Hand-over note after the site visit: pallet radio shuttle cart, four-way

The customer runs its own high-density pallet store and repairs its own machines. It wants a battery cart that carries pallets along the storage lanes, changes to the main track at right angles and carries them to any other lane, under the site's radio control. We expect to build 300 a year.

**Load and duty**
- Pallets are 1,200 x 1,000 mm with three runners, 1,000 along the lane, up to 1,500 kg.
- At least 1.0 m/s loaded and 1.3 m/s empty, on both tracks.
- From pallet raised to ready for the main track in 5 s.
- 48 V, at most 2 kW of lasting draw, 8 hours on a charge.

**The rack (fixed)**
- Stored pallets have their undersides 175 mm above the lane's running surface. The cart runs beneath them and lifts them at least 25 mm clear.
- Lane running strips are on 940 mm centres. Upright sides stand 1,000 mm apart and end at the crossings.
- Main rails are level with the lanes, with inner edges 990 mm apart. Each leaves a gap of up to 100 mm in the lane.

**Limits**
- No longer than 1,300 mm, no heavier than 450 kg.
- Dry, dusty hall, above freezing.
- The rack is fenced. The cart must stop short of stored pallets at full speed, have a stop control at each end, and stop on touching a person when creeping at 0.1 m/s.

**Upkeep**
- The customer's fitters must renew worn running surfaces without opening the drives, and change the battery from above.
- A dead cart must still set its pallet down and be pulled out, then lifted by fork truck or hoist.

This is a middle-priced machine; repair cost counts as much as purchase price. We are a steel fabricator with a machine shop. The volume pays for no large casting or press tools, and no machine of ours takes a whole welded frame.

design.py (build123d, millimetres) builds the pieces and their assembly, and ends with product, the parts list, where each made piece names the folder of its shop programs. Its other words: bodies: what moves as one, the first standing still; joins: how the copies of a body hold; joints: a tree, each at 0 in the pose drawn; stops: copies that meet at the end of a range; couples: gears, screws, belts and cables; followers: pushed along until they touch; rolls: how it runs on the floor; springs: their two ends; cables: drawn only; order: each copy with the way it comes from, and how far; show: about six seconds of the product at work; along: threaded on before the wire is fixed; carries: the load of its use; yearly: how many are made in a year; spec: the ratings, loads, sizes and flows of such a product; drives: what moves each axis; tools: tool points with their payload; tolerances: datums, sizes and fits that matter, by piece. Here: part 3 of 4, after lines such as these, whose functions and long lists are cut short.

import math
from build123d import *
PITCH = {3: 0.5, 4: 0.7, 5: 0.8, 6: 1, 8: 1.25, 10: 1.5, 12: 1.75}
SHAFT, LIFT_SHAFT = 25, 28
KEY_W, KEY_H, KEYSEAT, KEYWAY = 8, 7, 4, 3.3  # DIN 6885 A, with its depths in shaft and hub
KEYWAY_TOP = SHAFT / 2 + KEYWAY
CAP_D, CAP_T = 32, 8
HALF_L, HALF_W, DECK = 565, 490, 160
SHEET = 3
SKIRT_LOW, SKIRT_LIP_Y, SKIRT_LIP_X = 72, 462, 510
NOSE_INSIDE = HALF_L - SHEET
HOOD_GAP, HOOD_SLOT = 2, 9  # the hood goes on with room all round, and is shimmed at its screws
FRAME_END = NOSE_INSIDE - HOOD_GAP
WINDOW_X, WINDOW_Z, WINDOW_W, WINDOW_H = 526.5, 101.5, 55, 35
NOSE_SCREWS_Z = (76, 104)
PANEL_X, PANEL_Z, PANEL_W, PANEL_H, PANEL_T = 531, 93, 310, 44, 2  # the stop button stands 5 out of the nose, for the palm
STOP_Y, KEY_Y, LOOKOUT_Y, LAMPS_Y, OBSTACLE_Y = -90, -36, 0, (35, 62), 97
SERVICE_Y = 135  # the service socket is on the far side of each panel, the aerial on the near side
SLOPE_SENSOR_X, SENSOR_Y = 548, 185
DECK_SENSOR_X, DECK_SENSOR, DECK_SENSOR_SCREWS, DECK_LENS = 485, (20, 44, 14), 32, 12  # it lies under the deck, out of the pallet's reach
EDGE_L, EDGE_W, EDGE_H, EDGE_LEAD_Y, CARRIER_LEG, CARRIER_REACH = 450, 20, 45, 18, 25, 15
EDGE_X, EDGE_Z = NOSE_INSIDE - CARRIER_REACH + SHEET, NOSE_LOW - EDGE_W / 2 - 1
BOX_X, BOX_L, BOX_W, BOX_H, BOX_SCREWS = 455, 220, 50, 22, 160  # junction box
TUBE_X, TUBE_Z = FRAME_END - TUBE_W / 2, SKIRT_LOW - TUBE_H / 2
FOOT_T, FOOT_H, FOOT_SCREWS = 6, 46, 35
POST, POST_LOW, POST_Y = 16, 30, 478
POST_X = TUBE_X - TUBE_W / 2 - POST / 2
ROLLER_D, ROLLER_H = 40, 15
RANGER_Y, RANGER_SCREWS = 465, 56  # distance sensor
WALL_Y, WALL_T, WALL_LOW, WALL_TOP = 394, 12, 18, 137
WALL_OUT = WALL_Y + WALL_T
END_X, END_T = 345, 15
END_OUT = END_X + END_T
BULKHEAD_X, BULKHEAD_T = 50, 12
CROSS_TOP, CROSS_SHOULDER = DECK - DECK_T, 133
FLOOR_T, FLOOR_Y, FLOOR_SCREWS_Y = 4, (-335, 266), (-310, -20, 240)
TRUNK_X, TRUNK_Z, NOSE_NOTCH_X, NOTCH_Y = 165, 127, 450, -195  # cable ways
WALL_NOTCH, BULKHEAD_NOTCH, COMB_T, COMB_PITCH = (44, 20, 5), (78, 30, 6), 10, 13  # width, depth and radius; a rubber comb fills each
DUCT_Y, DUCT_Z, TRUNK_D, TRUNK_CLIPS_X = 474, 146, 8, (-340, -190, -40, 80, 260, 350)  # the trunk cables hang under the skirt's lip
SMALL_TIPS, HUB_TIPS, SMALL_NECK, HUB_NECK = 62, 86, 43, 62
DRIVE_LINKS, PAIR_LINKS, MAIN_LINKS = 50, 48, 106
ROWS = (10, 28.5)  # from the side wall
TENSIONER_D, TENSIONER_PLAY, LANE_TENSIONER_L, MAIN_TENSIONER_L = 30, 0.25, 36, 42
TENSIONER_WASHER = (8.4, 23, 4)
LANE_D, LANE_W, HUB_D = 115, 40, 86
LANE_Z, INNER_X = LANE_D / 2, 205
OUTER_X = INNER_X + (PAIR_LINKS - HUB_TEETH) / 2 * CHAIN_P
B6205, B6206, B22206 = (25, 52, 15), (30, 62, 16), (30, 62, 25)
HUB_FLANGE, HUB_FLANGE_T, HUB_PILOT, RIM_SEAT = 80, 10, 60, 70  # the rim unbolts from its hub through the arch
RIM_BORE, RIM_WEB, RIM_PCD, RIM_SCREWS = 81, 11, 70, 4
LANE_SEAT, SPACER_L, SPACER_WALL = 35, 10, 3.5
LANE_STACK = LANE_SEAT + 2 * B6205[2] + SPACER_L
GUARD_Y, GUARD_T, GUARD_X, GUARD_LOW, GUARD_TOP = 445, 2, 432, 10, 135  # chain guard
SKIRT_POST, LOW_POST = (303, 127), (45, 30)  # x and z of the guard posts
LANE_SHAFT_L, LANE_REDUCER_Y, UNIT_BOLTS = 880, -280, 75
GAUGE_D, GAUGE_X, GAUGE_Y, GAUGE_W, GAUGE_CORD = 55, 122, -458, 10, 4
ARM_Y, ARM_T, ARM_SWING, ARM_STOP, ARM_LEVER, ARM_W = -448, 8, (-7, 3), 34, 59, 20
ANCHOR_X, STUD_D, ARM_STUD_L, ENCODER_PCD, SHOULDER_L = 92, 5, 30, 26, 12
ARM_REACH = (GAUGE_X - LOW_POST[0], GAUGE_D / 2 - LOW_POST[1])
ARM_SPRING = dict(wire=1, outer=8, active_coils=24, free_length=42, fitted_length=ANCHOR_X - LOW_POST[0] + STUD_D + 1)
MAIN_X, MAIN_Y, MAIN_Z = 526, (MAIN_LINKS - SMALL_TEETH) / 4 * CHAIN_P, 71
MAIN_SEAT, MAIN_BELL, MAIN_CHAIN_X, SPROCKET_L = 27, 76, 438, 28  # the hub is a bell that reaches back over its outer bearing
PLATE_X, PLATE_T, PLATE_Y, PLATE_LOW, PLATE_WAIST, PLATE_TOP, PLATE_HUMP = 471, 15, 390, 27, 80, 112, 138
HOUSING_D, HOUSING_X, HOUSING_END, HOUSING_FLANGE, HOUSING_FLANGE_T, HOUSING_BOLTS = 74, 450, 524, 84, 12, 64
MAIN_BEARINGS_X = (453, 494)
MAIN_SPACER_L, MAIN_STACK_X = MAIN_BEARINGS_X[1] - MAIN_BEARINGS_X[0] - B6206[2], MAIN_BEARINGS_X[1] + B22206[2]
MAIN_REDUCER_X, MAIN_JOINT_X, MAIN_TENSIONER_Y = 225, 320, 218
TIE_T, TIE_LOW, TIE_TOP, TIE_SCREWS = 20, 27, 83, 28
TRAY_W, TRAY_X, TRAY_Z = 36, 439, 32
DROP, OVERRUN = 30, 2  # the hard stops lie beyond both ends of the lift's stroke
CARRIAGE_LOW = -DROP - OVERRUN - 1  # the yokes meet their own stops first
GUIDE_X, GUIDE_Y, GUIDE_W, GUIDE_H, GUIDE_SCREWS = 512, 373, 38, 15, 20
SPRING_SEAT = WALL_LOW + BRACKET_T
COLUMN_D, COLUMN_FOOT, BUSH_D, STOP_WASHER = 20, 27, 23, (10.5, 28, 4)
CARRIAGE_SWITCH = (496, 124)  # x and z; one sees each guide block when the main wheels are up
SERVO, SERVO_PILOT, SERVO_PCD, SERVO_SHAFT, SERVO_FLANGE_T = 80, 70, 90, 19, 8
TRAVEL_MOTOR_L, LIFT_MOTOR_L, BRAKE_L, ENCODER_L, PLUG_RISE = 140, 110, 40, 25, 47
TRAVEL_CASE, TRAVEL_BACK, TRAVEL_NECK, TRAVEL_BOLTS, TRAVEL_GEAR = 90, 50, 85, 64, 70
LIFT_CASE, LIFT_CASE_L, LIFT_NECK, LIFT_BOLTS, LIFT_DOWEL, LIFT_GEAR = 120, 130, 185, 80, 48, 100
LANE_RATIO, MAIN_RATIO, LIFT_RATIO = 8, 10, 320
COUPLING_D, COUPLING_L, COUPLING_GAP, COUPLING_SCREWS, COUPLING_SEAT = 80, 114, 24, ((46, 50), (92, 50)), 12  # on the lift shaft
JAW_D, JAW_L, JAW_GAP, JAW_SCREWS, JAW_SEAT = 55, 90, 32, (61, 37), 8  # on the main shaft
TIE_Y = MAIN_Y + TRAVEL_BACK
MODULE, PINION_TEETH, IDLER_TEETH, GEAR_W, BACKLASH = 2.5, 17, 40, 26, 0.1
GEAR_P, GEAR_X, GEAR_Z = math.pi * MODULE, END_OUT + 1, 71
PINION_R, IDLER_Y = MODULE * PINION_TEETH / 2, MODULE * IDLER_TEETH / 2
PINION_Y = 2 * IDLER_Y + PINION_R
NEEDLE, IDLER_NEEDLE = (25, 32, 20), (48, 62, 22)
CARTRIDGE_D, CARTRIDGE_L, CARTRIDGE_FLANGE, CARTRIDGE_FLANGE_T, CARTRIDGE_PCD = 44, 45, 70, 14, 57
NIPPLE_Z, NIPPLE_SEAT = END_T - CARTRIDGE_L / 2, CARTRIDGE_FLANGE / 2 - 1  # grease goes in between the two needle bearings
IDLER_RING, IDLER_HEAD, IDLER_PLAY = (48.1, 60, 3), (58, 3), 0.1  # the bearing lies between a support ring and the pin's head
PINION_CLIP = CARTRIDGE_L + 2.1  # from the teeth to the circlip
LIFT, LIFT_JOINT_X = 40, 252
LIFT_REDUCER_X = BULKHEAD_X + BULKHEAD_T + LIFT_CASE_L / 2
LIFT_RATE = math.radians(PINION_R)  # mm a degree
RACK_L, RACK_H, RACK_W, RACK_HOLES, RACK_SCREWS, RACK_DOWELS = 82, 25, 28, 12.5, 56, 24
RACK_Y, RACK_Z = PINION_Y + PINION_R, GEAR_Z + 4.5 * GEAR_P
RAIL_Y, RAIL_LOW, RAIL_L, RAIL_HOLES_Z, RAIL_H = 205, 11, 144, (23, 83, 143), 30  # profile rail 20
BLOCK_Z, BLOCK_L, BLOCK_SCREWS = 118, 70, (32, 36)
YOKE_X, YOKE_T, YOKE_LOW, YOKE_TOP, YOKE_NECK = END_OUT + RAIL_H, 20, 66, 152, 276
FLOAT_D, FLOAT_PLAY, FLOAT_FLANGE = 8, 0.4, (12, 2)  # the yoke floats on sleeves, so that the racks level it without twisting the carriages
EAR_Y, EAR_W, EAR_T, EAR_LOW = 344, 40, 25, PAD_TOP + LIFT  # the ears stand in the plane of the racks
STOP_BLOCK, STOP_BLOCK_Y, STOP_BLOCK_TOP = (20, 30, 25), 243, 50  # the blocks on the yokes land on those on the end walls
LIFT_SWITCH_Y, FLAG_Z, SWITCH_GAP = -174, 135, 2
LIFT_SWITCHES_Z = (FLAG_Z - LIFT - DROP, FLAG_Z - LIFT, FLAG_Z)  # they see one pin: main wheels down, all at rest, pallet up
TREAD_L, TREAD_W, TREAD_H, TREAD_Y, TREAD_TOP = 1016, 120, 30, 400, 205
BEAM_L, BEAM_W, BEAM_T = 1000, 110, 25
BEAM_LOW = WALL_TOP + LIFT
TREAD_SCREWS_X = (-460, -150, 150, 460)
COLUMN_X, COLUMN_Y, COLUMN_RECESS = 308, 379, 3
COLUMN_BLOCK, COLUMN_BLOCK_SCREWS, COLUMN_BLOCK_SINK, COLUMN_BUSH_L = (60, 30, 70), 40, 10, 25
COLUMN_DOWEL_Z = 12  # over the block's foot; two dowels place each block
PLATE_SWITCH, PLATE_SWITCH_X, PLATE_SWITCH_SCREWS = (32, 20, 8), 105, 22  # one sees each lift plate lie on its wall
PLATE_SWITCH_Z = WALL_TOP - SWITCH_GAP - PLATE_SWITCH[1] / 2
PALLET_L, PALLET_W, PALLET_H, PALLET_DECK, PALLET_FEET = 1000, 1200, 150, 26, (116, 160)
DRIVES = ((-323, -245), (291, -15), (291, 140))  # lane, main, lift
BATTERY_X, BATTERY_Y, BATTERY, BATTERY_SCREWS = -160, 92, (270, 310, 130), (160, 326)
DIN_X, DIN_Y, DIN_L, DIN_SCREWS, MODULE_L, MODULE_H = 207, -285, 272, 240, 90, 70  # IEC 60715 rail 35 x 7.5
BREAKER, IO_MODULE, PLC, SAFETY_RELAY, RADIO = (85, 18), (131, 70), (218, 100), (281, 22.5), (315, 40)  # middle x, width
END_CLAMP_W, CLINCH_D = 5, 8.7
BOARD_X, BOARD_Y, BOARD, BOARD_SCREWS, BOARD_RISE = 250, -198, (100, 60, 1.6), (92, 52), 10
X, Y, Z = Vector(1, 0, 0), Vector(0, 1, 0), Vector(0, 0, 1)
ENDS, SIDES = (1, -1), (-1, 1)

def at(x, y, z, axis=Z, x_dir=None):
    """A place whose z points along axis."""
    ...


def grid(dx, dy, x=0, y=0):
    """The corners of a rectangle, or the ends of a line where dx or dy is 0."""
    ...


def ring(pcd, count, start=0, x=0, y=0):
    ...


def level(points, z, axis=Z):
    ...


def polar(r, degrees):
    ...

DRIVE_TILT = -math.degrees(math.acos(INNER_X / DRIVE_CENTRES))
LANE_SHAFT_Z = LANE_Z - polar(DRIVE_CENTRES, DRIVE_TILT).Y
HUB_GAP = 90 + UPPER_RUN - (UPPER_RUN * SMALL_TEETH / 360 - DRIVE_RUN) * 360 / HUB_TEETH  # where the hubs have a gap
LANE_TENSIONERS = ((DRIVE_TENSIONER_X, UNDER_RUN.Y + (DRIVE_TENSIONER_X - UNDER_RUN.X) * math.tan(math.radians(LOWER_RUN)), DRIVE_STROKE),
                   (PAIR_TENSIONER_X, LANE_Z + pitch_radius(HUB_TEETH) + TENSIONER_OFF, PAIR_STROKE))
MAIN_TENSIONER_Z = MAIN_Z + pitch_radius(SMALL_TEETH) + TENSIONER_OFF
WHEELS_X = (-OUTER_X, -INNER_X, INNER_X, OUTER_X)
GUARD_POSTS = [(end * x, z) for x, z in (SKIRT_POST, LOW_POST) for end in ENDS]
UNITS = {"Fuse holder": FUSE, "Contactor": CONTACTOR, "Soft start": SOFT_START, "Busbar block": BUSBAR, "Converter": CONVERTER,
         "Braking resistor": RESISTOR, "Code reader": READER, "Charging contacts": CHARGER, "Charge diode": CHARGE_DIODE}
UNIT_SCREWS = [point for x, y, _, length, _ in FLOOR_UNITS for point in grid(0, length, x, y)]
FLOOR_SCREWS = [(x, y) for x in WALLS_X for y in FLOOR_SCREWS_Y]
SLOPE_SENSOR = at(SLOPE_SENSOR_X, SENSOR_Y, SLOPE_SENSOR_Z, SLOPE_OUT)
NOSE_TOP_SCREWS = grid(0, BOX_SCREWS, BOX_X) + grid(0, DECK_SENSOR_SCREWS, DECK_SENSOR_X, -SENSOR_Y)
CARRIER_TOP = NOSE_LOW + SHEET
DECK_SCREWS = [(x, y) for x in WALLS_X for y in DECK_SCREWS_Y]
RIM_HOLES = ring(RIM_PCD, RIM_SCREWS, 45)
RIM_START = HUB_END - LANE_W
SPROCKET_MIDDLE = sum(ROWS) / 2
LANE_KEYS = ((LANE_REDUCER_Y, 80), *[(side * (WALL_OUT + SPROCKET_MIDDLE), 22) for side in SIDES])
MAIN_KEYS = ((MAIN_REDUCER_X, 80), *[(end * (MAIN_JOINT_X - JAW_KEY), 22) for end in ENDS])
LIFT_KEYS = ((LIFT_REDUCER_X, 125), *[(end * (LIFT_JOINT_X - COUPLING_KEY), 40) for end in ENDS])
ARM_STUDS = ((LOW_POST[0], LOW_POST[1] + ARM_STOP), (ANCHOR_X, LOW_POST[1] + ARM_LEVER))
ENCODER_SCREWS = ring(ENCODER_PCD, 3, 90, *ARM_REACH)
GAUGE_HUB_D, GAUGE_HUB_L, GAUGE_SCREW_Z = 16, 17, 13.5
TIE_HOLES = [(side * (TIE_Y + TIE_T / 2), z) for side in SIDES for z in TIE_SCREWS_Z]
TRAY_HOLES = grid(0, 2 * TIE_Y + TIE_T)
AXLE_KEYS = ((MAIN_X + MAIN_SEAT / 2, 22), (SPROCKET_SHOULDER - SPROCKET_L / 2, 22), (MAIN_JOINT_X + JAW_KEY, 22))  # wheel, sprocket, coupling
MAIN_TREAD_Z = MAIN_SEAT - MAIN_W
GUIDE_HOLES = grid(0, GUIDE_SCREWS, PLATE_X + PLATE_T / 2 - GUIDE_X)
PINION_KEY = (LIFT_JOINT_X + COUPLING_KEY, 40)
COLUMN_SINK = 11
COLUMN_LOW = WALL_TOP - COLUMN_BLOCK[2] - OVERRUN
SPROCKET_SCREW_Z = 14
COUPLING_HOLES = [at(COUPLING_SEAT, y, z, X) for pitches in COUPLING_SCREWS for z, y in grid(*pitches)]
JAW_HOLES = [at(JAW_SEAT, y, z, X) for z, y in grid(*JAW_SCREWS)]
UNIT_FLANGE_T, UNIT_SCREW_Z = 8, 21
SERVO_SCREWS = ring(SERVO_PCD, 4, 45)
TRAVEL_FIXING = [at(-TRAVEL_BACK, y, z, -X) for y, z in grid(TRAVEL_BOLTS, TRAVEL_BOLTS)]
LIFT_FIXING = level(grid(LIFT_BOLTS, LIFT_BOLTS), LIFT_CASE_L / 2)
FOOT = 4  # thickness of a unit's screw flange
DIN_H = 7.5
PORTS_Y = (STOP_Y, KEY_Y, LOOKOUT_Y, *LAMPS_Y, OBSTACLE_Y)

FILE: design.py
def make_pallet():
    outer, middle = PALLET_FEET
    columns = (((outer - PALLET_L) / 2, outer), (0, middle), ((PALLET_L - outer) / 2, outer))
    with BuildPart() as pallet:
        with BuildSketch(Plane.XY.offset(PALLET_H - PALLET_DECK)):
            RectangleRounded(PALLET_L, PALLET_W, 15)
        extrude(amount=PALLET_DECK)
        with BuildSketch():
            for x, width in columns:
                with Locations((x, 0)):
                    RectangleRounded(width, PALLET_W, 15)
        extrude(amount=PALLET_H - PALLET_DECK)
        with BuildSketch(Plane.YZ):  # fork openings
            with Locations(*grid(520, 0, y=(PALLET_H - PALLET_DECK + 25) / 2)):
                RectangleRounded(360, PALLET_H - PALLET_DECK - 25, 15)
        extrude(amount=PALLET_L, both=True, mode=Mode.SUBTRACT)
    return pallet.part


# ---------------------------------------------------------------- where each copy goes, in the order of assembly

PLACES, BODIES, JOINS, JOINTS, COUPLES, SPRINGS, STOPS = {}, {"frame": []}, [], [], [], [], []
BENCHES = [[]]  # the steps of the product, then those of the groups being built aside


def fit(name, places, body="frame"):
    """Notes copies of a piece on a body, and returns their names."""
    known = PLACES.setdefault(name, [])
    copies = [f"{name}-{len(known) + k + 1}" for k in range(len(places))]
    known += places
    BODIES.setdefault(body, []).extend(copies)
    return copies


def step(copies, way, travel):
    BENCHES[-1].append({"put": copies, "from": [round(v, 4) for v in way], "travel": travel})


def put(name, places, body="frame", way=None, travel=60):
    """Fits copies from a direction; screws and other round parts come along their own axis."""
    copies = fit(name, places, body)
    step(copies, way or Plane(places[0]).z_dir, travel)
    return copies


def aside():
    BENCHES.append([])


def bring(group, way, travel):
    steps = BENCHES.pop()
    BENCHES[-1].append({"group": group, "steps": steps})
    step([f"@{group}"], way, travel)


def join(kind, copies, *others):
    JOINS.extend([copy, other, kind] for copy in copies for other in others)


def hinge(name, on, point, axis, body=None, **more):
    JOINTS.append({"name": name, "type": "hinge", "on": on, "moves": body or name, "at": list(point), "axis": list(axis), **more})


def slide(name, body, point, low, high):
    JOINTS.append({"name": name, "type": "slide", "on": "frame", "moves": body, "at": list(point), "axis": [0, 0, 1], "range": [low, high]})


def along(place, *offsets):
    return [place * Pos(0, 0, z) for z in offsets]


def around(place, points, z):
    return [place * Pos(x, y, z) for x, y in points]


def put_key(shaft, z, length, body, d=SHAFT):
    return put(f"Key {length}", [shaft * at(d / 2 - KEYSEAT, 0, z, X, Z)], body, travel=12)


def put_cap(place, body="frame"):
    put("Axle cap", [place], body, travel=15)
    put("Axle cap screw", along(place, CAP_T), body, travel=35)


def put_bearing(name, place, way, inner_body, outer_body, travel):
    inner, outer = fit(f"{name} inner ring", [place], inner_body), fit(f"{name} outer ring", [place], outer_body)
    step(inner + outer, way, travel)
    return inner, outer


def put_coupling(place, body, shaft, pinion):
    join("clamp", put("Coupling base", [place], body, -Z, 70), shaft, pinion)
    join("clamp", put("Coupling cap", [place * Rot(180, 0, 0)], body, Z, 40), shaft)
    join("clamp", put("Pinion coupling cap", [place], body, Z, 40), pinion)
    put("Coupling screw", [place * hole for hole in COUPLING_HOLES], body, travel=40)


def put_jaw_coupling(place, body, *shafts):
    join("clamp", put("Jaw coupling", [place], body, -Z, 70), *shafts)
    for cap, shaft in zip(put("Jaw coupling cap", [place * Rot(180, 0, 0), place], body, Z, 40), shafts):
        join("clamp", [cap], shaft)
    put("Jaw coupling screw", [place * hole for hole in JAW_HOLES], body, travel=40)


def put_gear_motor(axis_name, centre, axis, toward, ratio, body, on, travel):
    """Slides the reducer on its shaft and screws the motor to it; returns stator and rotor."""
    lift = axis_name == "Lift"
    kind, neck, length = ("Lift", LIFT_NECK, LIFT_MOTOR_L) if lift else ("Travel", TRAVEL_NECK, TRAVEL_MOTOR_L)
    flange, rotor_body = at(*(Vector(centre) + toward * neck), -toward, Z), f"{axis_name.lower()} rotor"
    case = fit(f"{axis_name} reducer case", [at(*centre, axis, toward)], on)
    pinion = fit(f"{axis_name} reducer input", [flange], rotor_body)
    output = fit(f"{axis_name} reducer output", [at(*centre, axis, Z)], body)
    step(case + pinion + output, axis, travel)
    stator, rotor = fit(f"{kind} motor stator", [flange], on), fit(f"{kind} motor rotor", [flange], rotor_body)
    rear = fit(f"{kind} motor brake", along(flange, -length), on) + fit(f"{kind} motor encoder", along(flange, -length - BRAKE_L), on)
    step(stator + rotor + rear, toward, 60)
    put("Motor screw", [flange * place for place in level(SERVO_SCREWS, -SERVO_FLANGE_T, -Z)], on, travel=length + BRAKE_L + ENCODER_L + 20)
    hinge(rotor_body, on, flange.position, toward)
    COUPLES.append({"follows": rotor_body, "drive": f"{axis_name.lower()} drive", "ratio": ratio, "between": pinion + output, "unit": True})
    return stator + rotor


def put_chain(name, place, body, follows, drive, wheels):
    chain = fit(name, [place], body)
    BENCHES[-1].append({"put": chain, "in_place": "threaded"})
    COUPLES.append({"follows": follows, "drive": drive, "between": wheels, "belt": chain[0]})


def put_tensioner(name, sleeve, wall, body="frame"):
    way, back = Plane(sleeve).z_dir, sleeve * at(0, 0, -wall, -Z)
    aside()
    put(f"{name} sleeve", [sleeve], body)
    rollers = put(name, along(sleeve, TENSIONER_PLAY), body, -way)
    bring(rollers[0].lower(), way, 40)
    put("Tensioner washer", [back], body, travel=10)
    put(f"{name} screw", along(back, TENSIONER_WASHER[2]), body, travel=35)


IDLER_TOOTH, RETURN_TOOTH = 90 / IDLER_TEETH, -90 / PINION_TEETH
LIFT_TURN = (LIFT + DROP) / LIFT_RATE
MODULES = {"Breaker": BREAKER, "IO module": IO_MODULE, "PLC": PLC, "Safety relay": SAFETY_RELAY, "Radio": RADIO}
HALVES = [at(0, 0, 0, Z, end * X) for end in ENDS]


def put_frame():
    """The frame: tabs in slots, MAG fillet welds. The end walls come bored; two mandrels through their pinion seats hold them in line in the jig."""
    cross_walls = put("Bulkhead", [at(BULKHEAD_X, 0, 0, X)], way=Z) + put("End wall", [at(x, 0, 0, X) for x in (END_X, -END_OUT)], way=Z, travel=200)
    wall_stops, side_wall = {}, {}
    for end, wall in zip(ENDS, cross_walls[1:]):
        wall_stops[end] = put("Stop block", [at(end * END_OUT, side * STOP_BLOCK_Y, STOP_BLOCK_TOP - STOP_BLOCK[1] / 2, end * X) for side in SIDES])
        join("weld", wall_stops[end], wall)
    for side in SIDES:
        side_wall[side], = put("Side wall", [at(0, side * (WALL_Y + WALL_T / 2) + WALL_T / 2, 0, -Y)], way=side * Y)
        join("weld", cross_walls, side_wall[side])
        join("weld", put("Spring bracket", [at(end * GUIDE_X, side * GUIDE_Y, WALL_LOW, Z, side * X) for end in ENDS], way=-side * Y), side_wall[side])
        join("weld", put("Guard post", [at(x, side * WALL_OUT, z, side * Y) for x, z in GUARD_POSTS]), side_wall[side])
        notches = (-NOSE_NOTCH_X, NOSE_NOTCH_X, -side * TRUNK_X)
        join("glue", put("Wall comb", [at(x, side * (WALL_Y + WALL_T / 2) + COMB_T / 2, WALL_TOP, -Y) for x in notches], way=Z), side_wall[side])
    join("glue", put("Bulkhead comb", [at(BULKHEAD_X + (BULKHEAD_T - COMB_T) / 2, NOTCH_Y, CROSS_TOP, X)], way=Z), cross_walls[0])

    column_blocks = []
    for side in SIDES:
        for x in WHEELS_X:
            put("Lane axle", [at(x, side * WALL_OUT, LANE_Z, side * Y)])
            put_cap(at(x, side * WALL_Y, LANE_Z, -side * Y))
        switch = at(PLATE_SWITCH_X, side * WALL_Y, PLATE_SWITCH_Z, -side * Y, side * X)
        put("Plate switch", [switch])
        put("Plate switch screw", around(switch, grid(PLATE_SWITCH_SCREWS, 0), PLATE_SWITCH[2]))
        for end in ENDS:
            for x, z, _ in LANE_TENSIONERS:
                put_tensioner("Lane tensioner", at(end * x, side * WALL_OUT, z, side * Y), WALL_T)
            place = at(end * COLUMN_X, side * COLUMN_Y, WALL_TOP - COLUMN_BLOCK[2], Z, side * X)
            dowels = [place * at(x, WALL_OUT - COLUMN_Y, COLUMN_DOWEL_Z, -Y) for x, _ in grid(COLUMN_BLOCK_SCREWS, 0)]
            join("press", put("Column dowel", dowels), side_wall[side])
            aside()
            block = put("Column block", [place])
            for z, way in ((1, -Z), (COLUMN_BLOCK[2] - COLUMN_BUSH_L - 1, Z)):
                join("press", put("Column bush", along(place, z), way=way), *block)
            bring(f"column block {len(column_blocks) + 1}", -side * Y, 60)
            put("Column block screw", [place * at(x, WALL_Y - COLUMN_Y - COLUMN_BLOCK[1] + COLUMN_BLOCK_SINK, COLUMN_BLOCK[2] / 2, -Y)
                                       for x, _ in grid(COLUMN_BLOCK_SCREWS, 0)])
            column_blocks += block
    return cross_walls, side_wall, wall_stops, column_blocks


def put_gear_rows(wall_stops):
    """Gear row and yoke at each end. The drive pinions have a tooth on top; the other gears are timed to them."""
    ears, drive_pinions = [], []
    for end, label in zip(ENDS, ("front", "rear")):
        out, gears = end * X, []
        for side in SIDES:
            place = at(end * END_X, side * PINION_Y, GEAR_Z, out, Z)
            aside()
            housing = put("Pinion housing", [place])
            join("press", put("Needle bearing", along(place, END_T - NEEDLE[2] - 0.5)), *housing)
            join("press", put("Needle bearing", along(place, END_T - CARTRIDGE_L + 0.5), way=-out), *housing)
            put("Grease nipple", [place * at(NIPPLE_SEAT, 0, NIPPLE_Z, X)], travel=20)
            bring(f"{label} pinion housing {SIDES.index(side) + 1}", -out, 40)
            put("Pinion housing screw", [place * hole for hole in level(ring(CARTRIDGE_PCD, 4, 45), -CARTRIDGE_FLANGE_T, -Z)], travel=45)
        for y, piece, body, tooth in ((-PINION_Y, "Drive pinion", "lift shaft", 90), (-IDLER_Y, "Idler gear", f"{label} idler 1", IDLER_TOOTH),
                                      (IDLER_Y, "Idler gear", f"{label} idler 2", IDLER_TOOTH),
                                      (PINION_Y, "Return pinion", f"{label} return pinion", RETURN_TOOTH)):
            place = at(end * GEAR_X, y, GEAR_Z, out, Y.rotate(Axis.X, tooth))
            if piece == "Idler gear":
                wall = at(end * END_OUT, y, GEAR_Z, out)
                aside()
                put("Idler pin", [wall])
                aside()
                gears += put(piece, [place], body)
                join("press", put("Idler bearing", along(wall, IDLER_RING[2] + IDLER_PLAY), body), gears[-1])
                bring(body, -out, 60)
                put("Idler ring", [wall], way=-out, travel=30)
                bring(f"{body} on its pin", out, 60)
                put_cap(at(end * END_X, y, GEAR_Z, -out))
            else:
                put("Shim ring", along(place, -1), body, travel=20)
                gears += put(piece, [place], body, travel=140)
                put("Shim ring", along(place, -PINION_CLIP), body, -out, 75)
                put("Circlip 25", along(place, -PINION_CLIP - 1.2), body, -out, 75)
            if len(gears) > 1:
                hinge(body, "frame", place.position, X)
                teeth = (PINION_TEETH, IDLER_TEETH, IDLER_TEETH, PINION_TEETH)[len(gears) - 2:]
                COUPLES.append({"follows": body, "drive": driver, "ratio": -teeth[0] / teeth[1], "between": gears[:-3:-1]})
            driver = "lift drive" if len(gears) == 1 else body
        drive_pinions.append(gears[0])
        body = f"{label} yoke"
        put("Profile rail", [at(end * END_OUT, side * RAIL_Y, RAIL_LOW, Z, -end * Y) for side in SIDES], way=out)
        put("Rail screw", [at(end * (END_OUT + 9), side * RAIL_Y, z, out) for side in SIDES for z in RAIL_HOLES_Z])
        put("Rail carriage", [at(end * END_OUT, side * RAIL_Y, BLOCK_Z, Z, -end * Y) for side in SIDES], body, travel=100)
        aside()
        yoke, = put("Yoke", [at(end * YOKE_X, 0, 0, out, end * Y)], body)
        ears += put("Yoke ear", level(grid(0, 2 * EAR_Y + EAR_W, end * (YOKE_X - EAR_T / 2)), EAR_LOW), body, -out)
        stop_z = STOP_BLOCK_TOP + LIFT + DROP + OVERRUN + STOP_BLOCK[1] / 2
        stops = put("Stop block", [at(end * YOKE_X, side * STOP_BLOCK_Y, stop_z, -out) for side in SIDES], body)
        join("weld", ears[-2:] + stops, yoke)
        if end > 0:
            join("press", put("Lift flag", [at(END_OUT + SWITCH_GAP, LIFT_SWITCH_Y, FLAG_Z, X)], body, -X), yoke)
        racks = put("Rack", [at(end * (YOKE_X - RACK_W / 2), side * RACK_Y, RACK_Z, X, side * Z) for side in SIDES], body, -out)
        for side, rack in zip(SIDES, racks):
            face = at(end * (YOKE_X + YOKE_T), side * (RACK_Y + RACK_HOLES), RACK_Z, out)
            join("press", put("Rack dowel", around(face, grid(0, RACK_DOWELS), -40), body), rack, yoke)
            put("Rack screw", around(face, grid(0, RACK_SCREWS), 0), body)
        bring(body, out, 220)
        sleeves = [at(end * YOKE_X, y, z, out) for side in SIDES for y, z in grid(*BLOCK_SCREWS, side * RAIL_Y, BLOCK_Z)]
        put("Yoke sleeve", sleeves, body)
        put("Yoke screw", [sleeve * Pos(0, 0, YOKE_T) for sleeve in sleeves], body)
        slide(body, body, (end * YOKE_X, RAIL_Y, BLOCK_Z), -LIFT - DROP - OVERRUN, OVERRUN)
        STOPS.append({"joint": body, "at": -LIFT - DROP - OVERRUN, "between": [stops[0], wall_stops[end][0]]})
        COUPLES.append({"follows": body, "drive": "lift drive", "ratio": -LIFT_RATE, "between": [racks[0], gears[0]]})
    put("Lift switch", [at(END_X, LIFT_SWITCH_Y, z, -X) for z in LIFT_SWITCHES_Z], travel=30)
    return ears, drive_pinions

def put_lift_drive(cross_walls, drive_pinions):
    """Lift gear motor. Four screws and a dowel hold it to the bulkhead; with the dowel drawn by its thread and the couplings open, it lifts out."""
    place = at(0, -PINION_Y, GEAR_Z, X, Z)
    aside()
    lift_shaft, = put("Lift shaft", [place], "lift shaft")
    put_key(place, *LIFT_KEYS[0], "lift shaft", LIFT_SHAFT)
    lift_motor = put_gear_motor("Lift", (LIFT_REDUCER_X, -PINION_Y, GEAR_Z), -X, Y, LIFT_RATIO, "lift shaft", "frame", 470)
    bring("lift gear motor", Z, 200)
    for end, key, pinion in zip(ENDS, LIFT_KEYS[1:], drive_pinions):
        put_key(place, *key, "lift shaft", LIFT_SHAFT)
        put_key(place, end * PINION_KEY[0], PINION_KEY[1], "lift shaft")
        put_coupling(at(end * LIFT_JOINT_X, -PINION_Y, GEAR_Z, end * X, Z), "lift shaft", lift_shaft, pinion)
    put("Lift reducer screw", [at(BULKHEAD_X, y, z, -X) for y, z in grid(LIFT_BOLTS, LIFT_BOLTS, -PINION_Y, GEAR_Z)])
    join("press", put("Reducer dowel", [at(BULKHEAD_X, -PINION_Y - LIFT_DOWEL, GEAR_Z, X)], way=-X), cross_walls[0])
    hinge("lift drive", "frame", place.position, X, "lift shaft", range=[0, LIFT_TURN])
    return lift_motor


def put_carriage():
    """The wheel carriage is screwed together and built up aside, then raised into the frame."""
    aside()
    ties = put("Motor tie beam", [at(0, TIE_Y + TIE_T, 0, -Y)], "carriage") + put("Tie beam", [at(0, -TIE_Y, 0, -Y)], "carriage")
    for end in ENDS:
        plate = at(end * PLATE_X, 0, 0, end * X, end * Y)
        put("Wheel plate", [plate], "carriage")
        put("Wheel plate screw", around(plate, TIE_HOLES, PLATE_T), "carriage")
        for side in SIDES:
            put_tensioner("Main tensioner", at(end * PLATE_X, side * MAIN_TENSIONER_Y, MAIN_TENSIONER_Z, -end * X), PLATE_T, "carriage")
    driven_axles = []
    for end, label in zip(ENDS, ("front", "rear")):
        out, sprockets = end * X, []
        for side, piece, body in ((1, "Driven axle", "main shaft"), (-1, "Idle axle", f"{label} main wheel")):
            line = at(0, side * MAIN_Y, MAIN_Z, out, Z)
            aside()
            put("Axle housing", along(line, PLATE_X), "carriage")
            rings = [put_bearing("Main bearing", line * Pos(0, 0, MAIN_BEARINGS_X[0]), out, body, "carriage", 80)]
            put("Main spacer", along(line, MAIN_BEARINGS_X[0] + B6206[2]), body, travel=80)
            put("Housing spacer", along(line, MAIN_BEARINGS_X[0] + B6206[2]), "carriage", travel=80)
            rings += [put_bearing("Roller bearing", line * Pos(0, 0, MAIN_BEARINGS_X[1]), out, body, "carriage", 80)]
            put("Circlip 62", along(line, MAIN_STACK_X), "carriage")
            bring(f"{label} housing of the {piece.lower()}", -out, 70)
            put("Axle housing screw", [line * hole for hole in level(grid(HOUSING_BOLTS, HOUSING_BOLTS), PLATE_X - HOUSING_FLANGE_T, -Z)],
                "carriage", travel=70)
            axle = put(piece, along(line, MAIN_X), body, travel=220)
            for inner, _ in rings:
                join("press", inner, *axle)
            put("Circlip 30", along(line, MAIN_BEARINGS_X[0] - 1.5), body, -out, 150)
            put_key(line, *AXLE_KEYS[1], body)
            place = line * at(0, 0, MAIN_CHAIN_X, -Z)
            sprockets += put("Main sprocket", [place], body, travel=140)
            put("Sprocket set screw", [place * at(SMALL_NECK / 2, 0, SPROCKET_SCREW_Z, X)], body, travel=20)
            put_key(line, *AXLE_KEYS[0], body)
            aside()
            hub = put("Main hub", along(line, MAIN_X), body)
            tread = put("Main tread", along(line, MAIN_X + MAIN_TREAD_Z), body)
            join("overmould", tread, *hub)
            bring(f"{label} wheel of the {piece.lower()}", out, 80)
            put_cap(line * Pos(0, 0, MAIN_X + MAIN_SEAT), body)
            if side > 0:
                driven_axles += axle
        hinge(body, "carriage", (end * MAIN_X, -MAIN_Y, MAIN_Z), X)
        put_chain("Main chain", at(end * MAIN_CHAIN_X, -MAIN_Y, MAIN_Z, X), "carriage", body, "main drive", sprockets[::-1])
        tray = at(end * TRAY_X, 0, TRAY_Z, -Z)
        put("Chain tray", [tray], "carriage")
        put("Floor screw", around(tray, TRAY_HOLES, SHEET), "carriage")
    place = at(0, MAIN_Y, MAIN_Z, X, Z)
    aside()
    main_shaft, = put("Main shaft", [place], "main shaft")
    put_key(place, *MAIN_KEYS[0], "main shaft")
    main_motor = put_gear_motor("Main", (MAIN_REDUCER_X, MAIN_Y, MAIN_Z), X, -Y, MAIN_RATIO, "main shaft", "carriage", 180)
    bring("main gear motor", Z, 150)
    for end, key, axle in zip(ENDS, MAIN_KEYS[1:], driven_axles):
        put_key(place, *key, "main shaft")
        put_key(place, end * AXLE_KEYS[2][0], AXLE_KEYS[2][1], "main shaft")
        put_jaw_coupling(at(end * MAIN_JOINT_X, MAIN_Y, MAIN_Z, end * X, Z), "main shaft", main_shaft, axle)
    put("Main reducer screw", [at(x, TIE_Y + TIE_T, z, Y) for x, z in grid(TRAVEL_BOLTS, TRAVEL_BOLTS, MAIN_REDUCER_X, MAIN_Z)], "carriage")
    bring("wheel carriage", -Z, 200)
    hinge("main drive", "carriage", place.position, X, "main shaft")
    for end in ENDS:
        for side in SIDES:
            line = at(end * GUIDE_X, side * GUIDE_Y, 0, Z, end * X)
            column = put("Guide column", along(line, SPRING_SEAT), travel=140)
            put("Guide column screw", [line * at(0, 0, WALL_LOW, -Z)])
            spring, = put("Return spring", along(line, SPRING_SEAT), travel=140)
            SPRINGS.append({"copy": spring, "from": ["frame", [end * GUIDE_X, side * GUIDE_Y, SPRING_SEAT]],
                            "to": ["carriage", [end * GUIDE_X, side * GUIDE_Y, PLATE_TOP]]})
            block = put("Guide block", along(line, PLATE_TOP), "carriage", travel=80)
            put("Guide block screw", around(line, GUIDE_HOLES, PLATE_TOP + GUIDE_H), "carriage")
            washer = put("Stop washer", along(line, PLATE_TOP + GUIDE_H))
            put("Stop washer screw", along(line, PLATE_TOP + GUIDE_H + STOP_WASHER[2]))
            put("Carriage switch", [at(end * CARRIAGE_SWITCH[0], side * WALL_OUT, CARRIAGE_SWITCH[1], side * Y)], travel=30)
    slide("track change", "carriage", (GUIDE_X, GUIDE_Y, PLATE_TOP), CARRIAGE_LOW, 0)
    STOPS.extend({"joint": "track change", "at": z, "between": block + stop} for z, stop in ((0, washer), (CARRIAGE_LOW, column)))
    return ties, main_motor


def put_lane_drive():
    """Lane drive."""
    place = at(0, 0, LANE_SHAFT_Z, Y, Z)
    aside()
    put("Lane shaft", [place], "lane shaft")
    put_key(place, *LANE_KEYS[0], "lane shaft")
    lane_motor = put_gear_motor("Lane", (0, LANE_REDUCER_Y, LANE_SHAFT_Z), -Y, -X, LANE_RATIO, "lane shaft", "frame", 240)
    for side in SIDES:
        seat = at(0, side * WALL_Y, LANE_SHAFT_Z, -side * Y, Z)
        step(fit("Bearing unit housing", [at(*seat.position, -side * Y)]) + fit("Bearing unit ring", [seat], "lane shaft"), side * Y, 90)
        put("Bearing unit set screw", [seat * at(SHAFT / 2 + 5, 0, UNIT_SCREW_Z, X)], "lane shaft", travel=30)
    bring("lane gear motor", Z, 150)
    put("Travel reducer screw", [at(BULKHEAD_X + BULKHEAD_T, y, z, X) for y, z in grid(TRAVEL_BOLTS, TRAVEL_BOLTS, LANE_REDUCER_Y, LANE_SHAFT_Z)])
    hinge("lane drive", "frame", place.position, Y, "lane shaft")
    lane_wheels = []
    for side, key, label in zip(SIDES, LANE_KEYS[1:], ("near", "far")):
        out, rims = side * Y, {}
        put("Bearing unit screw", [at(x, side * (WALL_Y - UNIT_FLANGE_T), LANE_SHAFT_Z, -out) for x, _ in grid(UNIT_BOLTS, 0)], travel=30)
        put_key(place, *key, "lane shaft")
        seat = at(0, side * WALL_OUT, LANE_SHAFT_Z, out, Z)
        sprocket = put("Drive sprocket", [seat], "lane shaft")
        put("Sprocket set screw", [seat * at(SMALL_NECK / 2, 0, SPROCKET_MIDDLE, X)], "lane shaft")
        for end, rows in zip(ENDS, (ROWS, ROWS[::-1])):
            hubs, wheels = [], []
            for x in (end * INNER_X, end * OUTER_X):
                body = f"{label} lane wheel {WHEELS_X.index(x) + 1}"
                gap = polar(1, HUB_GAP)
                line = at(x, side * WALL_OUT, LANE_Z, out, Vector(end * gap.X, 0, gap.Y))
                aside()
                hubs += put("Lane hub", [line], body)
                rings = [put_bearing("Lane bearing", line * Pos(0, 0, LANE_SEAT), out, "frame", body, 70)]
                put("Lane spacer", along(line, LANE_SEAT + B6205[2]))
                rings += [put_bearing("Lane bearing", line * Pos(0, 0, LANE_STACK - B6205[2]), out, "frame", body, 70)]
                put("Circlip 52", along(line, LANE_STACK), body)
                bring(f"hub of the {body}", out, 100)
                put_cap(line * Pos(0, 0, LANE_STACK))
                for _, outer in rings:
                    join("press", outer, hubs[-1])
                hinge(body, "frame", (x, side * (HALF_W - LANE_W / 2), LANE_Z), Y)
                wheels.append(body)
                rims[body] = line
            tilt = polar(1, DRIVE_TILT)
            put_chain("Drive chain", at(0, side * (WALL_OUT + rows[0]), LANE_SHAFT_Z, -end * Y, Vector(end * tilt.X, 0, tilt.Y)), "frame",
                      wheels[0], "lane drive", hubs[:1] + sprocket)
            put_chain("Pair chain", at(end * INNER_X, side * (WALL_OUT + rows[1]), LANE_Z, -end * Y, end * X), "frame", wheels[1], wheels[0], hubs[::-1])
        guard = [at(0, side * GUARD_Y, 0, out, -side * X)]
        posts = [at(x, side * (GUARD_Y + GUARD_T), z, out) for x, z in GUARD_POSTS]
        if side < 0:
            aside()
            guard = put("Chain guard", guard)
            arm_studs = put("Arm stud", [at(x, -GUARD_Y, z, -Y) for x, z in ARM_STUDS], way=Y)
            join("press", arm_studs, *guard)
            bring("guard with studs", out, 60)
            pivot = posts.pop(2)
        else:
            put("Chain guard", guard, way=out)
        put("Skirt standoff", posts[:2])
        put("Guard screw", posts[2:])
        for body, line in rims.items():
            aside()
            rim = put("Lane rim", along(line, RIM_START), body)
            tread = put("Lane tread", along(line, RIM_START), body)
            join("overmould", tread, *rim)
            bring(body, out, 60)
            put("Lane rim screw", around(line, RIM_HOLES, RIM_SEAT + RIM_WEB), body, travel=30)
            lane_wheels.append([body, *tread])
    return lane_motor, lane_wheels, pivot, arm_studs


def put_measuring_wheel(pivot, arm_studs):
    """Measuring wheel on its sprung arm."""
    put("Arm shim", [pivot])
    aside()
    place = at(LOW_POST[0], ARM_Y, LOW_POST[1], -Y)
    line = place * Pos(*ARM_REACH)
    arm = put("Measuring arm", [place], "measuring arm")
    join("press", put("Arm stud", [place * Pos(0, ARM_LEVER)], "measuring arm", Y), *arm)  # clinched
    step(fit("Wheel encoder", [line], "measuring arm") + fit("Wheel encoder shaft", [line], "measuring wheel"), Y, 50)
    put("Wheel encoder screw", around(place, ENCODER_SCREWS, ARM_T), "measuring arm")
    line = at(GAUGE_X, GAUGE_Y, GAUGE_D / 2, -Y)
    wheel = put("Measuring wheel", [line], "measuring wheel")
    put("Measuring wheel set screw", [line * at(7.5, 0, GAUGE_SCREW_Z, X)], "measuring wheel")
    tyre = put("Measuring tyre", along(line, GAUGE_W / 2), "measuring wheel")
    join("press", tyre, *wheel)  # it is stretched into its groove
    bring("measuring arm", -Y, 80)
    put("Arm shim", along(pivot, SHOULDER_L - 2.5, SHOULDER_L - 1.2))
    put("Arm pivot screw", [pivot])
    hook = Vector(LOW_POST[0] - (STUD_D + ARM_SPRING["wire"]) / 2, ARM_Y - ARM_T - 5, LOW_POST[1] + ARM_LEVER)
    spring, = put("Arm spring", [at(*hook, X, Z)], way=-Y)
    SPRINGS.append({"copy": spring, "from": ["measuring arm", list(hook)], "to": ["frame", list(hook + ARM_SPRING["fitted_length"] * X)]})
    for x, body in ((LOW_POST[0], "measuring arm"), (ANCHOR_X, "frame")):  # lock nuts keep the hooks on
        put("Hook nut", [at(x, hook.Y - ARM_SPRING["outer"] / 2, hook.Z, -Y)], body, travel=20)
    hinge("measuring arm", "frame", place.position, Y, range=[ARM_SWING[0], 0])  # off the rail it drops 3 degrees more, to its stud
    hinge("measuring wheel", "measuring arm", line.position, Y)
    STOPS.append({"joint": "measuring arm", "at": ARM_SWING[0], "between": arm + arm_studs[:1]})
    return tyre


def put_floor():
    """The floor is fitted out aside, and goes in from below."""
    aside()
    floor = put("Floor", [at(0, 0, WALL_LOW - FLOOR_T)])
    join("press", put("Battery nut", level(grid(*BATTERY_SCREWS, BATTERY_X, BATTERY_Y), WALL_LOW - FLOOR_T, -Z)), *floor)  # clinched
    for name, unit in UNITS.items():
        put(name, [at(*unit[:2], WALL_LOW)], travel=100)
    put("Servo drive", level(DRIVES, WALL_LOW), travel=100)
    put("Unit screw", level(UNIT_SCREWS, WALL_LOW + FOOT), travel=100)
    rail = put("Mounting rail", [at(DIN_X, DIN_Y, WALL_LOW)])
    put("Mounting rail screw", level(grid(DIN_SCREWS, 0, DIN_X, DIN_Y), WALL_LOW + 1))
    clamps = [("Rail end clamp", x + side * (width + END_CLAMP_W) / 2) for side, (x, width) in zip(SIDES, (BREAKER, RADIO))]
    for name, x in [clamps[0], *[(name, x) for name, (x, _) in MODULES.items()], clamps[1]]:
        join("clamp", put(name, [at(x, DIN_Y, WALL_LOW + DIN_H)], way=X, travel=DIN_L), *rail)
    put("Board standoff", level(grid(*BOARD_SCREWS, BOARD_X, BOARD_Y), WALL_LOW))
    put("Brake board", [at(BOARD_X, BOARD_Y, WALL_LOW + BOARD_RISE)])
    put("Board screw", level(grid(*BOARD_SCREWS, BOARD_X, BOARD_Y), WALL_LOW + BOARD_RISE + BOARD[2]))
    bring("floor", -Z, 150)
    put("Floor screw", level(FLOOR_SCREWS, WALL_LOW - FLOOR_T, -Z))
    put("Battery", [at(BATTERY_X, BATTERY_Y, WALL_LOW)], travel=200)
    put("Battery screw", level(grid(*BATTERY_SCREWS, BATTERY_X, BATTERY_Y), WALL_LOW + FOOT), travel=160)


def put_corners():
    """Corner brackets with their guide rollers and distance sensors."""
    for end, label in zip(ENDS, ("front", "rear")):
        for side, which in zip(SIDES, ("near", "far")):
            seat, body = at(end * TUBE_X, side * WALL_OUT, TUBE_Z, side * Y, -side * X), f"{label} {which} guide roller"
            line = at(end * POST_X, side * POST_Y, POST_LOW, -Z)
            aside()
            foot = put("Corner foot", [seat])
            tube = put("Corner tube", along(seat, FOOT_T))
            join("weld", foot + put("Roller post", [at(*line.position)], way=-end * X), *tube)
            step(fit("Guide roller sleeve", [line]) + fit("Guide roller tyre", [line], body), -Z, 40)
            put("Guide roller screw", along(line, ROLLER_H))
            sensor = at(end * TUBE_X, side * RANGER_Y, SKIRT_LOW, Z, side * X)
            put("Distance sensor", [sensor])
            put("Unit screw", around(sensor, grid(RANGER_SCREWS, 0), FOOT))
            bring(f"{label} {which} corner", side * Y, 120)
            put("Corner screw", around(seat, grid(FOOT_SCREWS, 0), FOOT_T), travel=110)
            hinge(body, "frame", line.position, Z)


def put_hood():
    """The hood is welded at its corners, fitted out, and lowered over the frame."""
    aside()
    skirts = put("Skirt", HALVES)
    for end, half in zip(ENDS, HALVES):
        aside()
        nose = put("Nose", [half])
        join("weld", put("Control panel", [half], way=-end * X), *nose)
        join("weld", put("Edge carrier", [half * at(NOSE_INSIDE - CARRIER_REACH, 0, CARRIER_TOP, Y)], way=-end * X), *nose)
        bring(f"nose {len(PLACES['Nose'])}", end * X, 200)
        join("weld", nose, *skirts)
    for end, half, carrier, switch in zip(ENDS, HALVES, ("Edge carrier-1", "Edge carrier-2"), ("Key switch", "Reset button")):
        front = {y: half * at(PANEL_X, y, PANEL_Z, X) for y in (*PORTS_Y, SERVICE_Y, -SERVICE_Y)}
        for name, y in (("Stop button", STOP_Y), (switch, KEY_Y)):
            put(name, [front[y]])
            put(f"{name} contacts", [front[y]], way=-end * X, travel=30)
        for name, place, nut, t in (("Obstacle sensor", front[OBSTACLE_Y], "Sensor nut", PANEL_T), ("Green lamp", front[LAMPS_Y[0]], "Lamp nut", PANEL_T),
                                    ("Amber lamp", front[LAMPS_Y[1]], "Lamp nut", PANEL_T), ("Lookout sensor", front[LOOKOUT_Y], "Panel nut", PANEL_T),
                                    ("Service socket", front[end * SERVICE_Y], "Panel nut", PANEL_T), ("Aerial", front[-end * SERVICE_Y], "Panel nut", PANEL_T),
                                    ("Pallet sensor", half * SLOPE_SENSOR, "Sensor nut", SHEET)):
            put(name, [place], travel=80)
            put(nut, [place * at(0, 0, -t, -Z)], travel=40)
        join("glue", put("Safety edge", [half * at(EDGE_X, 0, EDGE_Z, X)]), carrier)
        put("Junction box", [half * at(BOX_X, 0, DECK - SHEET)], way=-end * X, travel=150)
        put("Deck sensor", [half * at(DECK_SENSOR_X, -SENSOR_Y, DECK - SHEET)], way=-Z, travel=30)
        put("Junction box screw", around(half, NOSE_TOP_SCREWS, DECK))
    for half, skirt in zip(HALVES, skirts):
        join("glue", put("Sensor window", [half * at(end * WINDOW_X, SHEET - HALF_W, WINDOW_Z - 0.5, Y) for end in ENDS], travel=20), skirt)
        join("glue", put("Trunk clip", [half * at(x, -DUCT_Y, DECK - SHEET) for x in TRUNK_CLIPS_X], way=-Z, travel=100), skirt)
    bring("hood", Z, 200)
    for end in ENDS:
        for side in SIDES:
            y = side * (WALL_Y + WALL_T / 2)
            put("Hood shim", [at(end * FRAME_END, y, z, end * X, side * Y) for z in NOSE_SCREWS_Z], way=-side * Y, travel=20)
            put("Nose screw", [at(end * HALF_L, y, z, end * X) for z in NOSE_SCREWS_Z])
            put("Hood shim", [at(end * SKIRT_POST[0], side * (HALF_W - SHEET), SKIRT_POST[1], -side * Y, Z)], way=-Z)
            put("Guard screw", [at(end * SKIRT_POST[0], side * HALF_W, SKIRT_POST[1], side * Y)])


def put_lift_plates(side_wall, column_blocks):
    """Deck, lift plates and the pallet. A beam is laid on its columns as they stand in their bushes, and only then screwed to them."""
    put("Deck cover", [at(0, 0, CROSS_TOP)])
    put("Battery hatch", [at(0, 0, CROSS_TOP)])
    put("Deck screw", level(DECK_SCREWS, DECK))
    beams, tread_plates = [], []
    for side in SIDES:
        columns = [at(end * COLUMN_X, side * COLUMN_Y, 0) for end in ENDS]
        put("Lift column", [place * Pos(0, 0, COLUMN_LOW) for place in columns], "lift plates", travel=120)
        beams += put("Lift beam", [at(0, side * TREAD_Y, BEAM_LOW, Z, side * X)], "lift plates")
        put("Lift column screw", [place * Pos(0, 0, BEAM_LOW + BEAM_T - COLUMN_SINK) for place in columns], "lift plates")
        tread_plates += put("Tread plate", [at(0, side * TREAD_Y, TREAD_TOP)], "lift plates")
        put("Deck screw", [at(x, side * TREAD_Y, TREAD_TOP) for x in TREAD_SCREWS_X], "lift plates")
        washer = put("Stop washer", [place * at(0, 0, COLUMN_LOW, -Z) for place in columns], "lift plates", travel=100)
        put("Stop washer screw", [place * at(0, 0, COLUMN_LOW - STOP_WASHER[2], -Z) for place in columns], "lift plates", travel=100)
    join("rests", put("Pallet", [at(0, 0, TREAD_TOP)], "lift plates"), *tread_plates)
    slide("pallet lift", "lift plates", (COLUMN_X, COLUMN_Y, WALL_TOP), -LIFT, OVERRUN)
    STOPS.append({"joint": "pallet lift", "at": OVERRUN, "between": [washer[0], column_blocks[2]]})
    STOPS.append({"joint": "pallet lift", "at": -LIFT, "between": [beams[1], side_wall[1]]})
    return beams, tread_plates


CROSS_WALLS, SIDE_WALLS, WALL_STOPS, COLUMN_BLOCKS = put_frame()
EARS, DRIVE_PINIONS = put_gear_rows(WALL_STOPS)
LIFT_MOTOR = put_lift_drive(CROSS_WALLS, DRIVE_PINIONS)
TIES, MAIN_MOTOR = put_carriage()
LANE_MOTOR, LANE_WHEELS, ARM_PIVOT, GUARD_STUDS = put_lane_drive()
GAUGE_TYRE = put_measuring_wheel(ARM_PIVOT, GUARD_STUDS)
put_floor()
put_corners()
put_hood()
BEAMS, TREAD_PLATES = put_lift_plates(SIDE_WALLS, COLUMN_BLOCKS)

# ---------------------------------------------------------------- pieces

BLACK, ORANGE, ZINC, BRIGHT, BLACKENED = "black paint", "#f04a24 paint", "zinc steel", "bright steel", "blackened steel"
S235, S355, C45, CRMO, CASE = "mild steel S235", "structural steel S355", "steel C45", "alloy steel 42CrMo4", "case-hardening steel 16MnCr5"
MADE = {
    "Side wall": (S355, BLACK), "End wall": (S355, BLACK), "Bulkhead": (S355, BLACK), "Spring bracket": (S355, BLACK), "Guard post": (S235, BLACK),
    "Floor": (S235, BLACK), "Skirt": (S235, ORANGE), "Nose": (S235, ORANGE), "Control panel": (S235, ORANGE), "Deck cover": (S235, ORANGE),
    "Battery hatch": (S235, ORANGE), "Sensor window": ("acrylic", "black plastic"), "Corner tube": (S235, ORANGE), "Corner foot": (S235, ORANGE),
    "Roller post": (S235, ORANGE), "Lane axle": (CRMO, BLACKENED), "Axle cap": (C45, ZINC), "Lane spacer": (S235, BRIGHT),
    "Lane hub": (C45, ZINC), "Lane tread": ("TPU", "#6a4c3c plastic"), "Drive sprocket": (C45, BLACKENED), "Lane shaft": (C45, BRIGHT),
    "Lane tensioner": ("acetal (POM)", "black plastic"), "Chain guard": (S235, BLACK), "Measuring arm": (S235, BLACK),
    "Measuring wheel": ("aluminium 6061-T6", "aluminium"), "Arm spring": ("spring steel", BLACKENED), "Wheel plate": (S355, BLACK),
    "Tie beam": (S355, BLACK), "Motor tie beam": (S355, BLACK), "Axle housing": (C45, BLACKENED), "Driven axle": (CRMO, BRIGHT),
    "Idle axle": (CRMO, BRIGHT), "Main hub": (C45, ZINC), "Main tread": ("TPU", "#6a4c3c plastic"), "Main shaft": (C45, BRIGHT),
    "Main tensioner": ("acetal (POM)", "black plastic"), "Guide column": (C45, BRIGHT), "Guide block": ("phosphor bronze", "bronze"),
    "Return spring": ("spring steel", BLACKENED), "Lift shaft": (CRMO, BRIGHT), "Drive pinion": (CASE, BRIGHT), "Return pinion": (CASE, BRIGHT),
    "Pinion housing": (C45, BLACKENED), "Idler gear": (CASE, BRIGHT), "Idler pin": (CASE, BRIGHT), "Rack": (CRMO, BRIGHT), "Yoke": (S355, BLACK),
    "Lift beam": (S355, BLACK), "Tread plate": ("aluminium 5052-H32", "aluminium"), "Lift column": (C45, BRIGHT), "Column block": (C45, BLACKENED),
    "Main spacer": (S235, BRIGHT), "Brake board": ("FR4", "green plastic"), "Yoke ear": (S355, BLACK), "Chain tray": (S235, BLACK),
    "Housing spacer": (S235, BRIGHT), "Wall comb": ("rubber EPDM", "black rubber"), "Bulkhead comb": ("rubber EPDM", "black rubber"),
    "Lane rim": (C45, ZINC), "Stop block": (S355, BLACK), "Hood shim": (S235, ZINC),
    "Lane tensioner sleeve": (C45, BLACKENED), "Main tensioner sleeve": (C45, BLACKENED), "Edge carrier": (S235, ORANGE),
}
# Every screw goes in with medium thread lock, which a hand tool undoes
SCREWS = {
    "Axle cap screw": "ISO10642 M12x30", "Column block screw": "ISO4762 M8x30", "Pinion housing screw": "ISO4762 M6x25", "Rail screw": "ISO4762 M5x20",
    "Rack screw": "ISO4762 M8x40", "Yoke screw": "ISO4762 M5x25", "Motor screw": "ISO4762 M6x20", "Lift reducer screw": "ISO4762 M10x30",
    "Coupling screw": "ISO4762 M8x25", "Jaw coupling screw": "ISO4762 M6x20", "Axle housing screw": "ISO4762 M8x25", "Sprocket set screw": "ISO4026 M6x6",
    "Main tensioner screw": "ISO4017 M8x30", "Travel reducer screw": "ISO4762 M8x25", "Main reducer screw": "ISO4762 M8x35",
    "Guide column screw": "ISO10642 M10x30", "Guide block screw": "ISO4762 M8x30", "Stop washer screw": "ISO7380 M10x20",
    "Bearing unit screw": "ISO4017 M8x20", "Bearing unit set screw": "ISO4026 M5x5", "Lane tensioner screw": "ISO4017 M8x30",
    "Guard screw": "ISO7380 M6x12", "Lane rim screw": "ISO7380 M5x20",
    "Wheel encoder screw": "ISO10642 M3x12", "Measuring wheel set screw": "ISO4026 M3x5", "Unit screw": "ISO4762 M4x8",
    "Mounting rail screw": "ISO7380 M4x6", "Board screw": "ISO7380 M3x6", "Floor screw": "ISO7380 M5x12", "Battery screw": "ISO4762 M6x12",
    "Guide roller screw": "ISO7380 M8x30", "Corner screw": "ISO4762 M8x16", "Junction box screw": "ISO10642 M4x10", "Nose screw": "ISO7380 M6x16",
    "Deck screw": "ISO10642 M4x12", "Lift column screw": "ISO4762 M10x30", "Wheel plate screw": "ISO10642 M12x30", "Plate switch screw": "ISO7380 M4x16",
}


def thread(m, place, length, pitch=None, male=False):
    return {"male": male, "d": m, "pitch": pitch or PITCH[m], "from": list(place.position), "to": list((place * Pos(0, 0, -length)).position)}


def bought(name, grams, finish=BRIGHT, material="steel", threads=(), **more):
    return {"bought": name, "material": material, "finish": finish, "grams": grams, **({"threads": list(threads)} if threads else {}), **more}


def panel_unit(name, grams, finish, m, pitch, length):
    return bought(name, grams, finish, "pa6", [thread(m, at(0, 0, 0), length, pitch, True)])


def panel_nut(m, pitch, height, grams):
    return bought(f"panel nut M{m} x {pitch}", grams, "nickel", "brass", [thread(m, at(0, 0, height), height, pitch)])


def motor(kind, name, grams):
    return {f"{kind} motor {part}": bought(name, mass, finish, material) for part, mass, finish, material in zip(
        ("stator", "rotor", "brake", "encoder"), grams, (BLACK, BRIGHT, BLACK, "red plastic"), ("aluminium", "steel", "steel", "pa6"))}


def reducer(axis_name, name, grams, neck, fixing):
    flange = [thread(6, at(neck, y, z, X), 12) for y, z in SERVO_SCREWS]
    return {f"{axis_name} reducer case": bought(name, grams[0], "grey paint", "steel", flange + fixing),
            f"{axis_name} reducer input": bought(name, grams[1]), f"{axis_name} reducer output": bought(name, grams[2])}


def standoff(m, length, stud, grams):
    return bought(f"hexagon standoff M{m} x {length}, male and female", grams, ZINC, "steel",
                  [thread(m, at(0, 0, 0), stud, male=True), thread(m, at(0, 0, length), 2 * m)])


STOP_BUTTON = "emergency stop button M22, mushroom 30, latching, 2 NC contacts, 24 V"
KEY_SWITCH = "key switch M22, off and on, key comes out in both, 1 NO contact, 24 V"
RESET_BUTTON = "reset push button M22, flush, 1 NO contact, 24 V"
PROFILE_RAIL = f"profile rail 20, {RAIL_L} long, with compact carriage {BLOCK_L} long, 13 kN"
COUPLING = (f"jaw coupling size 38 with half-shell clamping hubs, bores {LIFT_SHAFT} and {SHAFT} with keyways, {COUPLING_D} x {COUPLING_L}, "
            "spider 64 Shore D, 405 N m, 810 N m peak")
JAW_COUPLING = f"jaw coupling with half-shell clamping hubs, bores {SHAFT} with keyways, {JAW_D} x {JAW_L}, 60 N m, 120 N m peak"
STANDOFF_L = HALF_W - SHEET - HOOD_GAP - GUARD_Y - GUARD_T
BEARING_UNIT = "oval flanged bearing unit UFL005, shaft 25, bolts 75 apart"
WHEEL_ENCODER = "incremental encoder 36 mm, shaft 6, 1024 pulses, 24 V"
GUIDE_ROLLER = "polyurethane guide roller 40 x 13 on a ball bearing, bore 8"
TRAVEL_THREADS = [thread(8, place, 16) for place in TRAVEL_FIXING]
BOUGHT = {
    **{name: {"bought": size} for name, size in SCREWS.items()},
    **{name: {"bought": SCREWS[name], "finish": ZINC} for name in ("Axle cap screw", "Lane rim screw")},
    **{f"Key {length}": bought(f"parallel key DIN 6885 A 8 x 7 x {length}", round(0.42 * length)) for length in (22, 40, 80, 125)},
    **{f"{use} bearing {part} ring": {"bought": "BEARING 6205", "finish": finish} if use == "Lane" else
       bought("ball bearing 6206-2RS, 30 x 62 x 16", grams, finish, "bearing steel")
       for use in ("Lane", "Main") for part, grams, finish in (("inner", 60, BRIGHT), ("outer", 140, BLACKENED))},
    **{f"Roller bearing {part} ring": bought("sealed spherical roller bearing 22206-2RS, 30 x 62 x 25, 66 kN", grams, finish, "bearing steel")
       for part, grams, finish in (("inner", 110, BRIGHT), ("outer", 230, BLACKENED))},
    **motor("Travel", "servo motor 48 V 1200 W, 3.8 N m, 3000 rpm, with 24 V brake of 4 N m and absolute encoder", (2900, 1100, 800, 200)),
    **motor("Lift", "servo motor 48 V 750 W, 2.4 N m, 3000 rpm, with 24 V brake of 4 N m and absolute encoder", (2100, 800, 800, 200)),
    **reducer("Lane", f"right-angle hollow shaft reducer 90, {LANE_RATIO}:1, 120 N m", (4300, 150, 1200), TRAVEL_NECK, TRAVEL_THREADS),
    **reducer("Main", f"right-angle hollow shaft reducer 90, {MAIN_RATIO}:1, 120 N m", (4300, 150, 1200), TRAVEL_NECK, TRAVEL_THREADS),
    **reducer("Lift", f"right-angle planetary hollow shaft reducer {LIFT_CASE} x {LIFT_CASE_L}, bore {LIFT_SHAFT}, {LIFT_RATIO}:1, 550 N m", (14000, 900, 2400), LIFT_NECK,
              [thread(10, place, 22) for place in LIFT_FIXING]),
    **{name: bought(f"roller chain 08B-1, simplex, {links} pitches", round(8.9 * links), "grey steel")
       for name, links in (("Drive chain", DRIVE_LINKS), ("Pair chain", PAIR_LINKS), ("Main chain", MAIN_LINKS))},
    "Main sprocket": bought("sprocket 08B-1, 14 teeth, bore 25 with keyway", 240, BLACKENED, "steel",
                            [thread(6, at(SMALL_NECK / 2, 0, SPROCKET_SCREW_Z, X), SMALL_NECK / 2 - KEYWAY_TOP)]),
    "Coupling cap": bought(COUPLING, 550, BLACKENED),
    "Pinion coupling cap": bought(COUPLING, 570, BLACKENED),
    "Coupling base": bought(COUPLING, 1950, BLACKENED, "steel", [thread(8, hole * Pos(0, 0, -COUPLING_SEAT - 0.5), 26) for hole in COUPLING_HOLES]),
    "Jaw coupling cap": bought(JAW_COUPLING, 170, BLACKENED),
    "Jaw coupling": bought(JAW_COUPLING, 720, BLACKENED, "steel", [thread(6, hole * Pos(0, 0, -JAW_SEAT - 0.5), 16) for hole in JAW_HOLES]),
    "Bearing unit housing": bought(BEARING_UNIT, 190, "grey steel", "zinc"),
    "Bearing unit ring": bought(BEARING_UNIT, 70, BRIGHT, "bearing steel", [thread(5, at(17, 0, UNIT_SCREW_Z, X), 4.5)]),
    "Profile rail": bought(PROFILE_RAIL, 320, "ground steel", "bearing steel"),
    "Rail carriage": bought(PROFILE_RAIL, 300, "ground steel", "bearing steel", [thread(5, at(x, RAIL_H, z, Y), 6) for x, z in grid(*BLOCK_SCREWS)]),
    "Needle bearing": bought("drawn cup needle bearing HN2520, full complement, 25 x 32 x 20", 45, BRIGHT, "bearing steel"),
    "Idler bearing": bought("machined needle bearing RNA4908-2RS, sealed both sides, 48 x 62 x 22, 58 kN static", 140, BRIGHT, "bearing steel"),
    "Idler ring": bought("support ring DIN 988 48 x 60 x 3, hardened", 24),
    "Grease nipple": bought("grease nipple M6, DIN 71412 A, straight", 3.1, ZINC, "steel", [thread(6, at(0, 0, 0), 5.5, male=True)]),
    "Column bush": bought(f"wrapped bush 20 x 23 x {COLUMN_BUSH_L}, steel backed, PTFE lined", 19, "bronze"),
    "Shim ring": bought("shim ring DIN 988 25 x 35 x 1, hardened", 4),
    "Arm shim": bought("shim ring DIN 988 8 x 14 x 1", 1),
    "Stop washer": bought("heavy washer DIN 6340 M10, 10.5 x 28 x 4, hardened", 16, BLACKENED),
    "Tensioner washer": bought("heavy washer DIN 6340 M8, 8.4 x 23 x 4, hardened", 11, BLACKENED),
    "Circlip 25": bought("shaft circlip DIN 471 25 x 1.2", 2, BLACKENED, "spring steel", flexible=True),
    "Circlip 30": bought("shaft circlip DIN 471 30 x 1.5", 3, BLACKENED, "spring steel", flexible=True),
    "Circlip 52": bought("bore circlip DIN 472 52 x 2", 8, BLACKENED, "spring steel", flexible=True),
    "Circlip 62": bought("bore circlip DIN 472 62 x 2", 11, BLACKENED, "spring steel", flexible=True),
    "Battery nut": {"bought": "CLINCH M6"},

    "Yoke sleeve": bought(f"flanged spacer sleeve 5.3 x {FLOAT_D} x {YOKE_T}, flange 12 x 2, hardened", 5),
    "Trunk clip": bought(f"self-adhesive cable clip {TRUNK_D} mm", 2, "black plastic", "pa6"),
    "Rail end clamp": bought("end clamp for mounting rail 35, with rail clip", 6, "grey plastic", "pa6"),
    "Rack dowel": {"bought": "ISO2338 6x40"},
    "Column dowel": {"bought": "ISO2338 6x40"},
